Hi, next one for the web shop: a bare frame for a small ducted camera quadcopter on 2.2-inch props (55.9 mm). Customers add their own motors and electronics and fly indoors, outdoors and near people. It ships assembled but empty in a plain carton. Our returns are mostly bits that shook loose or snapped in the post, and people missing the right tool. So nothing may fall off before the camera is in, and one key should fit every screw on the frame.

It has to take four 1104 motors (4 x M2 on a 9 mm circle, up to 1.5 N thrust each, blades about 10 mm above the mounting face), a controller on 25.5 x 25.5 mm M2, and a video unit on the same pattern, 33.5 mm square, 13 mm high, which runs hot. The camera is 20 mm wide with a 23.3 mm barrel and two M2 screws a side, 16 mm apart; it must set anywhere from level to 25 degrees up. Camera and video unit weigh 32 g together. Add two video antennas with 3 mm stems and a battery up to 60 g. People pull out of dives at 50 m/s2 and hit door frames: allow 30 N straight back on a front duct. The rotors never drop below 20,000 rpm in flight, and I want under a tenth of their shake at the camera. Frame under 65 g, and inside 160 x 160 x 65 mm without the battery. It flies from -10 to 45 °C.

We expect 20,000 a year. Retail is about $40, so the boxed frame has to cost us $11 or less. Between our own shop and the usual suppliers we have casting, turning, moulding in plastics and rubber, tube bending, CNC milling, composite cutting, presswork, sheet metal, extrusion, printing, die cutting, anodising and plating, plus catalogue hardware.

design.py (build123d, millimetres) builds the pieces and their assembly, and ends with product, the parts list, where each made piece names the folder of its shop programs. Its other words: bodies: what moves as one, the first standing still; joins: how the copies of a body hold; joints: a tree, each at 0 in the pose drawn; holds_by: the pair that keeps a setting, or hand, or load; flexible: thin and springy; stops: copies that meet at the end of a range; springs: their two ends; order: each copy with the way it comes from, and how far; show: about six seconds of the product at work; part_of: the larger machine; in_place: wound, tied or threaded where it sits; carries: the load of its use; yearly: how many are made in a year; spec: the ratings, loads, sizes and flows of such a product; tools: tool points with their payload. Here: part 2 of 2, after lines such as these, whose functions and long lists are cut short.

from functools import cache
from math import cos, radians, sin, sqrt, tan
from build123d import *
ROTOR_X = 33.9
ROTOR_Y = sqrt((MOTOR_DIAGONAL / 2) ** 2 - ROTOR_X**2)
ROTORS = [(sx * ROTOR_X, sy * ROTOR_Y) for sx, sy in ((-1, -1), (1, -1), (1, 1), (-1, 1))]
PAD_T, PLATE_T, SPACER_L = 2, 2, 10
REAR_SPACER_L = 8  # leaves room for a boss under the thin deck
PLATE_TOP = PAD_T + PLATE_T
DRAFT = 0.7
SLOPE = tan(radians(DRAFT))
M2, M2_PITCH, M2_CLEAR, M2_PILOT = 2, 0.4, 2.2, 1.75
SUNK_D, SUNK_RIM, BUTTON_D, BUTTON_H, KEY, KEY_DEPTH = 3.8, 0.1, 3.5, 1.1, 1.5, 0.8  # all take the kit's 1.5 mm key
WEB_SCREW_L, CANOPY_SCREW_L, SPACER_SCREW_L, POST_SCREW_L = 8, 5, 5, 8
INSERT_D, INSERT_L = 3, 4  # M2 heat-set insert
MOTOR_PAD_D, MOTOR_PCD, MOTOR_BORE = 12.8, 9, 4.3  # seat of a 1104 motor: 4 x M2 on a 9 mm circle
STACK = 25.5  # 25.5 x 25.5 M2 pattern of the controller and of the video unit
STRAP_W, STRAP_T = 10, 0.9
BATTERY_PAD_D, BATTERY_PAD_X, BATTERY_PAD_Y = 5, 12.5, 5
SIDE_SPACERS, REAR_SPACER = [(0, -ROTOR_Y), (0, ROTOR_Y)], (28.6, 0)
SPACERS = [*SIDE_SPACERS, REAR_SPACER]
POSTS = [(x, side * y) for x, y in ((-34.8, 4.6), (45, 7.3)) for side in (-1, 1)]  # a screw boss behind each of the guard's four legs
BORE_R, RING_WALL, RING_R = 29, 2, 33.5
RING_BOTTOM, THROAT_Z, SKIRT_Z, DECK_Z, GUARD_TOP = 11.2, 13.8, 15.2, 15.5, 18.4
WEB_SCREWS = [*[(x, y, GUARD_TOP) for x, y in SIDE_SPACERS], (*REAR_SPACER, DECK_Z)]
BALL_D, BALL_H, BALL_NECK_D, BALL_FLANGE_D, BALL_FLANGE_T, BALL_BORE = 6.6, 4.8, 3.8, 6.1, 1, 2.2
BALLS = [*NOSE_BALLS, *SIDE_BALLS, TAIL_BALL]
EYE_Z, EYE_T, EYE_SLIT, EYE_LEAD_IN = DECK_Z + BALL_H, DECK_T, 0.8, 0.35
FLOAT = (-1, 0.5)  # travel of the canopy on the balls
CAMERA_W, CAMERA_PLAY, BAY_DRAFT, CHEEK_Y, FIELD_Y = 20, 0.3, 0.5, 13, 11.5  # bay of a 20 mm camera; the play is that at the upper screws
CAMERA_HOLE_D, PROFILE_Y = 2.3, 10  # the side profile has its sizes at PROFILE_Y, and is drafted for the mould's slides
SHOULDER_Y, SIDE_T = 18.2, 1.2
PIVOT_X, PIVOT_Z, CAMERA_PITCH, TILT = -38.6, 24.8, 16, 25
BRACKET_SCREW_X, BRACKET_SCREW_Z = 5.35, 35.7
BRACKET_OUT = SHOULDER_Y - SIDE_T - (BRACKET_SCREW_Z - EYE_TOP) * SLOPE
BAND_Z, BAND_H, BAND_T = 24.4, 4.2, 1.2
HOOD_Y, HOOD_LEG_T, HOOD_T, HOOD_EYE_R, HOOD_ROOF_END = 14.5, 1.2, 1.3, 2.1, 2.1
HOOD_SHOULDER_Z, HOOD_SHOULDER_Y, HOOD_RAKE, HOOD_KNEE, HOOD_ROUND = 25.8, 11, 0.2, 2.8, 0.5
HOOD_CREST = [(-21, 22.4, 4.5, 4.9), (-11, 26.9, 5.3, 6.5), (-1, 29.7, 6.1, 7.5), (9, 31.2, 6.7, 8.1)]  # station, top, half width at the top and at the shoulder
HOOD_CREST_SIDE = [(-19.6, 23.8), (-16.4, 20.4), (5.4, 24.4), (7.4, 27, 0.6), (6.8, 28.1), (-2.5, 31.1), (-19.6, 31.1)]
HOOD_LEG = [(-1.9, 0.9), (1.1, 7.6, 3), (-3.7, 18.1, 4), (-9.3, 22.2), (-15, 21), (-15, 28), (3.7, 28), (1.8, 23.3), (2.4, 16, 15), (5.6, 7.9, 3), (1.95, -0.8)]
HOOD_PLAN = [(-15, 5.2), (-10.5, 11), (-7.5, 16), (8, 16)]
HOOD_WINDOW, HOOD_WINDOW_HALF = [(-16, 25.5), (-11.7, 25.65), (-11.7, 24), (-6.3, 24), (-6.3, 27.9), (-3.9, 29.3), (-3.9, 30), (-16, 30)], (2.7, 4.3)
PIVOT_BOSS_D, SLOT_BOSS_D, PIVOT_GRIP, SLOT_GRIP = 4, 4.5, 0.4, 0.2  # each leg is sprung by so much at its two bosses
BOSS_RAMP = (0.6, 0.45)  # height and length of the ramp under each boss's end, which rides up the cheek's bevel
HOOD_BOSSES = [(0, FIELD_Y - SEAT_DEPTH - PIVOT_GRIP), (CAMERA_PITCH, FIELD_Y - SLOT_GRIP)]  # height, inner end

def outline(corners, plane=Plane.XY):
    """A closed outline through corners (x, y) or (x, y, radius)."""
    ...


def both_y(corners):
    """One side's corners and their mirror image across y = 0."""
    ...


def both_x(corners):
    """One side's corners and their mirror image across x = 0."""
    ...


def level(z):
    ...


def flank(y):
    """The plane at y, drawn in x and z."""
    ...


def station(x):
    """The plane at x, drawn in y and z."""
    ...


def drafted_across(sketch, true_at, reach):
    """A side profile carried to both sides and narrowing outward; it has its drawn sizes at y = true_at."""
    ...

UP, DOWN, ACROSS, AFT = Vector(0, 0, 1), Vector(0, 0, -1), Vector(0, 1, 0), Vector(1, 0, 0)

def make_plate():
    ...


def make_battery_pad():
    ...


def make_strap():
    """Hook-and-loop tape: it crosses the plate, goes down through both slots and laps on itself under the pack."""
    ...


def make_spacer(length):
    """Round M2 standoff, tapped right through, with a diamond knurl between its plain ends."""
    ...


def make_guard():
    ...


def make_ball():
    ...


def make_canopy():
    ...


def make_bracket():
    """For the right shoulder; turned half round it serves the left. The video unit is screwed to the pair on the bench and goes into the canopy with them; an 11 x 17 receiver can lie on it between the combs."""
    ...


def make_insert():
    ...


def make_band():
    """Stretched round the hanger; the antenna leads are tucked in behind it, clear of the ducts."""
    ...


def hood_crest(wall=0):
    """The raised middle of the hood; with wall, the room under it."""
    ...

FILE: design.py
def hood_bridge(wall=0):
    """Shoulders and legs; with wall, the room between them, drafted toward the rear."""
    share, sections = wall / HOOD_T, []
    for x in (HOOD_CREST[0][0], HOOD_CREST[-1][0]):
        shoulder, half = HOOD_SHOULDER_Z + HOOD_RAKE * x, HOOD_Y - share * (HOOD_LEG_T - x * SLOPE)
        sections.append(outline(both_x([(HOOD_SHOULDER_Y - 0.4 * share, shoulder - wall, 2 * HOOD_ROUND), (half, shoulder - HOOD_KNEE - 0.6 * share, 2 * HOOD_ROUND), (half, -4 - share)]), station(x)))
    with BuildPart() as bridge:
        loft(sections, ruled=True)
    return bridge.part


def hood_window():
    with BuildPart() as window:
        extrude(outline(HOOD_WINDOW, flank(0)), HOOD_WINDOW_HALF[1] + 1, both=True)
        loft([outline(both_x([(HOOD_WINDOW_HALF[0], z - 3), (HOOD_WINDOW_HALF[0], z - 0.9), (HOOD_WINDOW_HALF[1] + grow, z + 0.9), (HOOD_WINDOW_HALF[1] + grow, z + 6)]), station(x))
              for x, z, grow in ((-17, 24.8, -0.2), (-3, 29.3, 0.2))], ruled=True, mode=Mode.INTERSECT)
    return window.part


@cache
def make_hood():
    with BuildPart(mode=Mode.PRIVATE) as crest:
        add(hood_crest())
        extrude(outline(HOOD_CREST_SIDE, flank(0)), HOOD_Y, both=True, mode=Mode.INTERSECT)
    with BuildPart() as hood:
        with BuildSketch(flank(0), mode=Mode.PRIVATE) as leg:
            with BuildLine():
                FilletPolyline(*[c[:2] for c in HOOD_LEG], radius=[c[2] if len(c) > 2 else 0 for c in HOOD_LEG[1:-1]])
                ThreePointArc(HOOD_LEG[0], (0, -HOOD_EYE_R), HOOD_LEG[-1])
            make_face()
        add(drafted_across(leg.sketch, HOOD_Y, HOOD_Y + 1))
        add(hood_bridge(), mode=Mode.INTERSECT)
        extrude(outline(both_y(HOOD_PLAN), level(-5)), 40, dir=UP, mode=Mode.INTERSECT)
        add(crest.part)
        add(hood_bridge(HOOD_T), mode=Mode.SUBTRACT)
        add(hood_crest(HOOD_T), mode=Mode.SUBTRACT)
        add(hood_window(), mode=Mode.SUBTRACT)
        roof_end = hood_crest(HOOD_T).intersect(station(HOOD_ROOF_END)).faces()[0].edges().sort_by(Axis.Z)[-1]
        with Locations(roof_end.center() - UP * 0.3):
            Box(6, roof_end.length, 3, align=(Align.MIN, Align.CENTER, Align.MIN), mode=Mode.SUBTRACT)
        rise, run = BOSS_RAMP
        for side in (-1, 1):
            for (z, end), diameter in zip(HOOD_BOSSES, (PIVOT_BOSS_D, SLOT_BOSS_D)):
                for y, less in ((end, rise), (end + run, 0), (HOOD_Y - HOOD_LEG_T / 2, 0)):
                    with BuildSketch(flank(side * y)):
                        with Locations((0, z + less / 2)):
                            Circle((diameter - less) / 2)
                loft(ruled=True)
            with BuildSketch(flank(side * HOOD_Y)):
                with Locations((0, 0), (0, CAMERA_PITCH)):
                    Circle(CAMERA_HOLE_D / 2)
            extrude(amount=HOOD_Y - CAMERA_W / 2, dir=ACROSS * -side, taper=DRAFT, mode=Mode.SUBTRACT)
    return hood.part


# ---- Bought screws; the shank points to -z
def make_countersunk_screw(length):
    """DIN 7991 pattern, M2, the head's face at z = 0."""
    with BuildPart() as screw:
        revolve(outline([(0, 0), (SUNK_D / 2, 0), (SUNK_D / 2, -SUNK_RIM), (M2 / 2, -SUNK_RIM - (SUNK_D - M2) / 2), (M2 / 2, 0.2 - length), (M2 / 2 - 0.2, -length), (0, -length)], Plane.XZ), Axis.Z)
        with BuildSketch():
            RegularPolygon(KEY / 2, 6, major_radius=False, rotation=30)
        extrude(amount=-KEY_DEPTH, mode=Mode.SUBTRACT)
    return screw.part


def make_button_screw(length):
    """ISO 7380 pattern, M2, the bearing face at z = 0."""
    with BuildPart() as screw:
        with BuildSketch(Plane.XZ):
            with BuildLine():
                dome = RadiusArc((1, BUTTON_H), (BUTTON_D / 2, 0.25), 1.6)
                Polyline(dome @ 1, (BUTTON_D / 2, 0), (M2 / 2, 0), (M2 / 2, 0.2 - length), (M2 / 2 - 0.2, -length), (0, -length), (0, BUTTON_H), dome @ 0)
            make_face()
        revolve(axis=Axis.Z)
        with BuildSketch(level(BUTTON_H)):
            RegularPolygon(KEY / 2, 6, major_radius=False)
        extrude(amount=-KEY_DEPTH, mode=Mode.SUBTRACT)
    return screw.part


if __name__ == "__main__":
    pad, spacer, ball, bracket, insert = make_battery_pad(), make_spacer(SPACER_L), make_ball(), make_bracket(), make_insert()
    web_screw, canopy_screw = make_countersunk_screw(WEB_SCREW_L), make_countersunk_screw(CANOPY_SCREW_L)
    spacer_screw, post_screw = make_button_screw(SPACER_SCREW_L), make_button_screw(POST_SCREW_L)
    shoulders = [(x, side) for side in (-1, 1) for x in (-BRACKET_SCREW_X, BRACKET_SCREW_X)]
    assembly = Compound(children=[
        Location((0, 0, PAD_T)) * make_plate(),  # Main plate-1
        *[Location((sx * BATTERY_PAD_X, sy * BATTERY_PAD_Y, 0)) * pad for sx in (-1, 1) for sy in (-1, 1)],  # Battery pad
        Location((0, 0, PAD_T)) * make_strap(),  # Battery strap-1
        *[Location((x, y, PLATE_TOP)) * spacer for x, y in SIDE_SPACERS],  # Spacer
        Location((*REAR_SPACER, PLATE_TOP)) * make_spacer(REAR_SPACER_L),  # Rear spacer-1
        *[Location((x, y, PAD_T), (180, 0, 0)) * spacer_screw for x, y in SPACERS],  # Spacer screw
        Location() * make_guard(),  # Guard-1
        *[Location((x, y, PAD_T), (180, 0, 0)) * post_screw for x, y in POSTS],  # Post screw
        *[Location(head) * web_screw for head in WEB_SCREWS],  # Web screw
        *[Location((x, y, z + BALL_H / 2)) * ball for x, y, z in BALLS],  # Damping ball
        Location() * make_canopy(),  # Canopy-1
        *[Location((0, 0, 0), (0, 0, turn)) * bracket for turn in (180, 0)],  # Video bracket
        *[Location((x, side * BRACKET_OUT, BRACKET_SCREW_Z), (-90 * side, 0, 0)) * insert for x, side in shoulders],  # Bracket insert
        *[Location((x, side * SHOULDER_Y, BRACKET_SCREW_Z), (-90 * side, 0, 0)) * canopy_screw for x, side in shoulders],  # Canopy screw
        Location((0, 0, BAND_Z)) * make_band(),  # Tail band-1
        Location((PIVOT_X, 0, PIVOT_Z), (0, TILT, 0)) * make_hood(),  # Camera hood-1
    ])

ORANGE, BLACK = "#ff7a38 plastic", "#2b2b2d plastic"
NYLON = "PA6-GF30"
PLATE_SHEET = "aluminium 7075-T6"


def copies(name, count):
    return [f"{name}-{k + 1}" for k in range(count)]


def screw(name, length, finish, head=0, forming=False):
    """A bought M2 screw; forming: it rolls its own tight thread in a cored hole. The others carry a locking patch."""
    thread = {"male": True, "d": M2, "pitch": -M2_PITCH if forming else M2_PITCH, "from": [0, 0, -head], "to": [0, 0, -length]}
    return {"bought": f"{name} M2x{length}" + ("" if forming else " with locking patch") + f", {KEY} mm hexagon", "material": "stainless steel 304", "finish": finish, "threads": [thread]}


def standoff(length):
    thread = {"male": False, "d": M2, "pitch": M2_PITCH, "from": [0, 0, 0], "to": [0, 0, length]}
    return {"bought": f"round knurled standoff M2x{length}", "material": "aluminium 6061-T6", "finish": "#222224 anodised aluminium", "threads": [thread]}


def bracket_steps(number, side):
    """One bracket gets its inserts, goes into the canopy and is screwed."""
    pair = lambda name: copies(name, 2 * number)[-2:]
    return [{"group": f"bracket {number}", "steps": [{"put": [f"Video bracket-{number}"]}, {"put": pair("Bracket insert"), "from": [0, side, 0], "travel": 8}]},
            {"put": [f"@bracket {number}"], "from": [0, 0, -1], "travel": 25},
            {"put": pair("Canopy screw"), "from": [0, side, 0], "travel": 15}]


PAYLOAD_KG, BATTERY_KG = 0.032, 0.06  # camera with video unit; the largest pack
PULL_OUT, THRUST, KNOCK = 50, 1.5, 30  # m/s2 out of a dive; N from one rotor; N against a ring
SUNK_H = SUNK_RIM + (SUNK_D - M2) / 2
BALL_COPIES = copies("Damping ball", len(BALLS))
product = {
    "name": "Ducted 2.2-inch camera quadcopter frame",
    "yearly": 20000,
    "part_of": "ducted camera quadcopter",  # the kit has no drives, boards, cables or supply of its own
    "pieces": {
        "Main plate": {"folder": "main_plate", "material": PLATE_SHEET, "finish": "#303033 anodised aluminium"},
        "Battery pad": {"folder": "battery_pad", "material": "rubber NBR", "finish": "black rubber"},
        "Battery strap": {"bought": f"hook-and-loop battery strap, {STRAP_W} mm wide", "material": "fabric", "finish": "black fabric", "grams": 0.8},
        "Spacer": standoff(SPACER_L),
        "Rear spacer": standoff(REAR_SPACER_L),
        "Guard": {"folder": "guard", "material": NYLON, "finish": BLACK},
        "Damping ball": {"bought": "hollow push-in camera damping ball, silicone 40 Shore A", "material": "silicone", "finish": "black rubber"},
        "Canopy": {"folder": "canopy", "material": NYLON, "finish": ORANGE},
        "Video bracket": {"folder": "video_bracket", "material": NYLON, "finish": ORANGE},
        "Bracket insert": {"bought": f"INSERT M2x{INSERT_L}"},
        "Tail band": {"folder": "tail_band", "material": "TPU", "finish": "black rubber"},
        "Camera hood": {"folder": "camera_hood", "material": NYLON, "finish": ORANGE, "flexible": True},  # its thin legs spring over the cheeks
        "Spacer screw": screw("button head socket screw", SPACER_SCREW_L, "blackened steel"),
        "Post screw": screw("thread-forming button head socket screw", POST_SCREW_L, "blackened steel", forming=True),
        "Web screw": screw("countersunk socket screw", WEB_SCREW_L, "stainless steel", SUNK_H),
        "Canopy screw": screw("countersunk socket screw", CANOPY_SCREW_L, "stainless steel", SUNK_H),
    },
    "bodies": {
        "frame": ["Main plate-1", "Guard-1"],
        "canopy": ["Canopy-1", "Tail band-1", *copies("Video bracket", 2), *copies("Bracket insert", 4), *copies("Canopy screw", 4)],
        "hood": ["Camera hood-1"],
    },
    "joins": [
        *[[pad, "Main plate-1", "glue"] for pad in copies("Battery pad", 4)],
        *[[ball, "Guard-1", "snap"] for ball in BALL_COPIES],
        ["Tail band-1", "Canopy-1", "snap"],
        ["Battery strap-1", "Main plate-1", "tie"],
        *[[insert, f"Video bracket-{k // 2 + 1}", "press"] for k, insert in enumerate(copies("Bracket insert", 4))],
    ],
    "joints": [
        {"name": "canopy float", "type": "slide", "on": "frame", "moves": "canopy", "at": [0, 0, EYE_Z], "axis": [0, 0, 1], "range": [*FLOAT], "holds_by": ["Damping ball-3", "Canopy-1"]},
        # In flight the camera's four M2 screws are the pivots and clamp the angle; without them the legs' spring holds the hood
        {"name": "camera tilt", "type": "hinge", "on": "canopy", "moves": "hood", "at": [PIVOT_X, 0, PIVOT_Z], "axis": [0, 1, 0], "range": [-TILT, 0], "holds_by": ["Camera hood-1", "Canopy-1"]},
    ],
    "stops": [{"joint": "camera tilt", "at": at, "between": ["Camera hood-1", "Canopy-1"]} for at in (-TILT, 0)],
    "tools": [{"on": "Canopy-1", "at": [PIVOT_X / 2, 0, PIVOT_Z + CAMERA_PITCH / 2], "payload_kg": PAYLOAD_KG}],
    "carries": [{"on": ["Canopy-1", *copies("Video bracket", 2)], "newtons": PAYLOAD_KG * PULL_OUT}, {"on": ["Battery strap-1"], "newtons": BATTERY_KG * PULL_OUT}],
    # Each ball is buttoned into the canopy as it is into the guard, and works both ways
    "springs": [{"copy": ball, "from": ["frame", [x, y, z]], "to": ["canopy", [x, y, z + BALL_H]]} for ball, (x, y, z) in zip(BALL_COPIES, BALLS)],
    "order": [
        {"put": ["Main plate-1"]},
        {"put": ["Battery strap-1"], "in_place": "threaded"},
        {"put": [*copies("Spacer", 2), "Rear spacer-1"], "from": [0, 0, 1], "travel": 10},
        {"put": copies("Spacer screw", 3), "from": [0, 0, -1], "travel": 10},
        {"put": ["Guard-1"], "from": [0, 0, 1], "travel": 20},
        {"put": copies("Web screw", 3), "from": [0, 0, 1], "travel": 12},
        {"put": copies("Post screw", 4), "from": [0, 0, -1], "travel": 10},
        # The canopy lies on its back while each bracket drops between its guides and is screwed
        {"group": "canopy", "steps": [
            {"put": ["Canopy-1"]},
            *bracket_steps(1, -1),
            *bracket_steps(2, 1),
            {"put": ["Tail band-1"], "from": [0, 0, -1], "travel": 12},
            {"put": BALL_COPIES, "from": [0, 0, 1], "travel": 35}]},
        # A pin down each ball's bore pushes its cone home in the deck, one after another
        {"put": ["@canopy"], "from": [0, 0, 1], "travel": 20},
        {"put": ["Camera hood-1"], "from": [0, 0, 1], "travel": 30},
        {"put": copies("Battery pad", 4), "from": [0, 0, -1], "travel": 5},
    ],
    "show": [
        {"move": {"camera tilt": -TILT}, "seconds": 1.5},
        *[{"move": {"canopy float": at}, "seconds": 0.4} for at in (*FLOAT, *FLOAT, 0)],
        {"move": {"camera tilt": -TILT / 2}, "seconds": 1},
        {"move": {"camera tilt": 0}, "seconds": 1.5},
    ],
    "spec": {
        "grams": 50.4,
        "size": [135, 140, 54],
        "mates": [["Main plate-1", f"PCD {MOTOR_PCD}"], ["Main plate-1", f"holes {STACK}"], ["Video bracket-1", f"holes {STACK}"]],
        "loads": [*[{"on": "Main plate-1", "newtons": THRUST, "way": [0, 0, 1], "at": [x, y, PLATE_TOP]} for x, y in ROTORS],
                  {"on": "Guard-1", "newtons": KNOCK, "way": [1, 0, 0], "at": [-ROTOR_X - RING_R, ROTOR_Y, DECK_Z]}],
    },
}
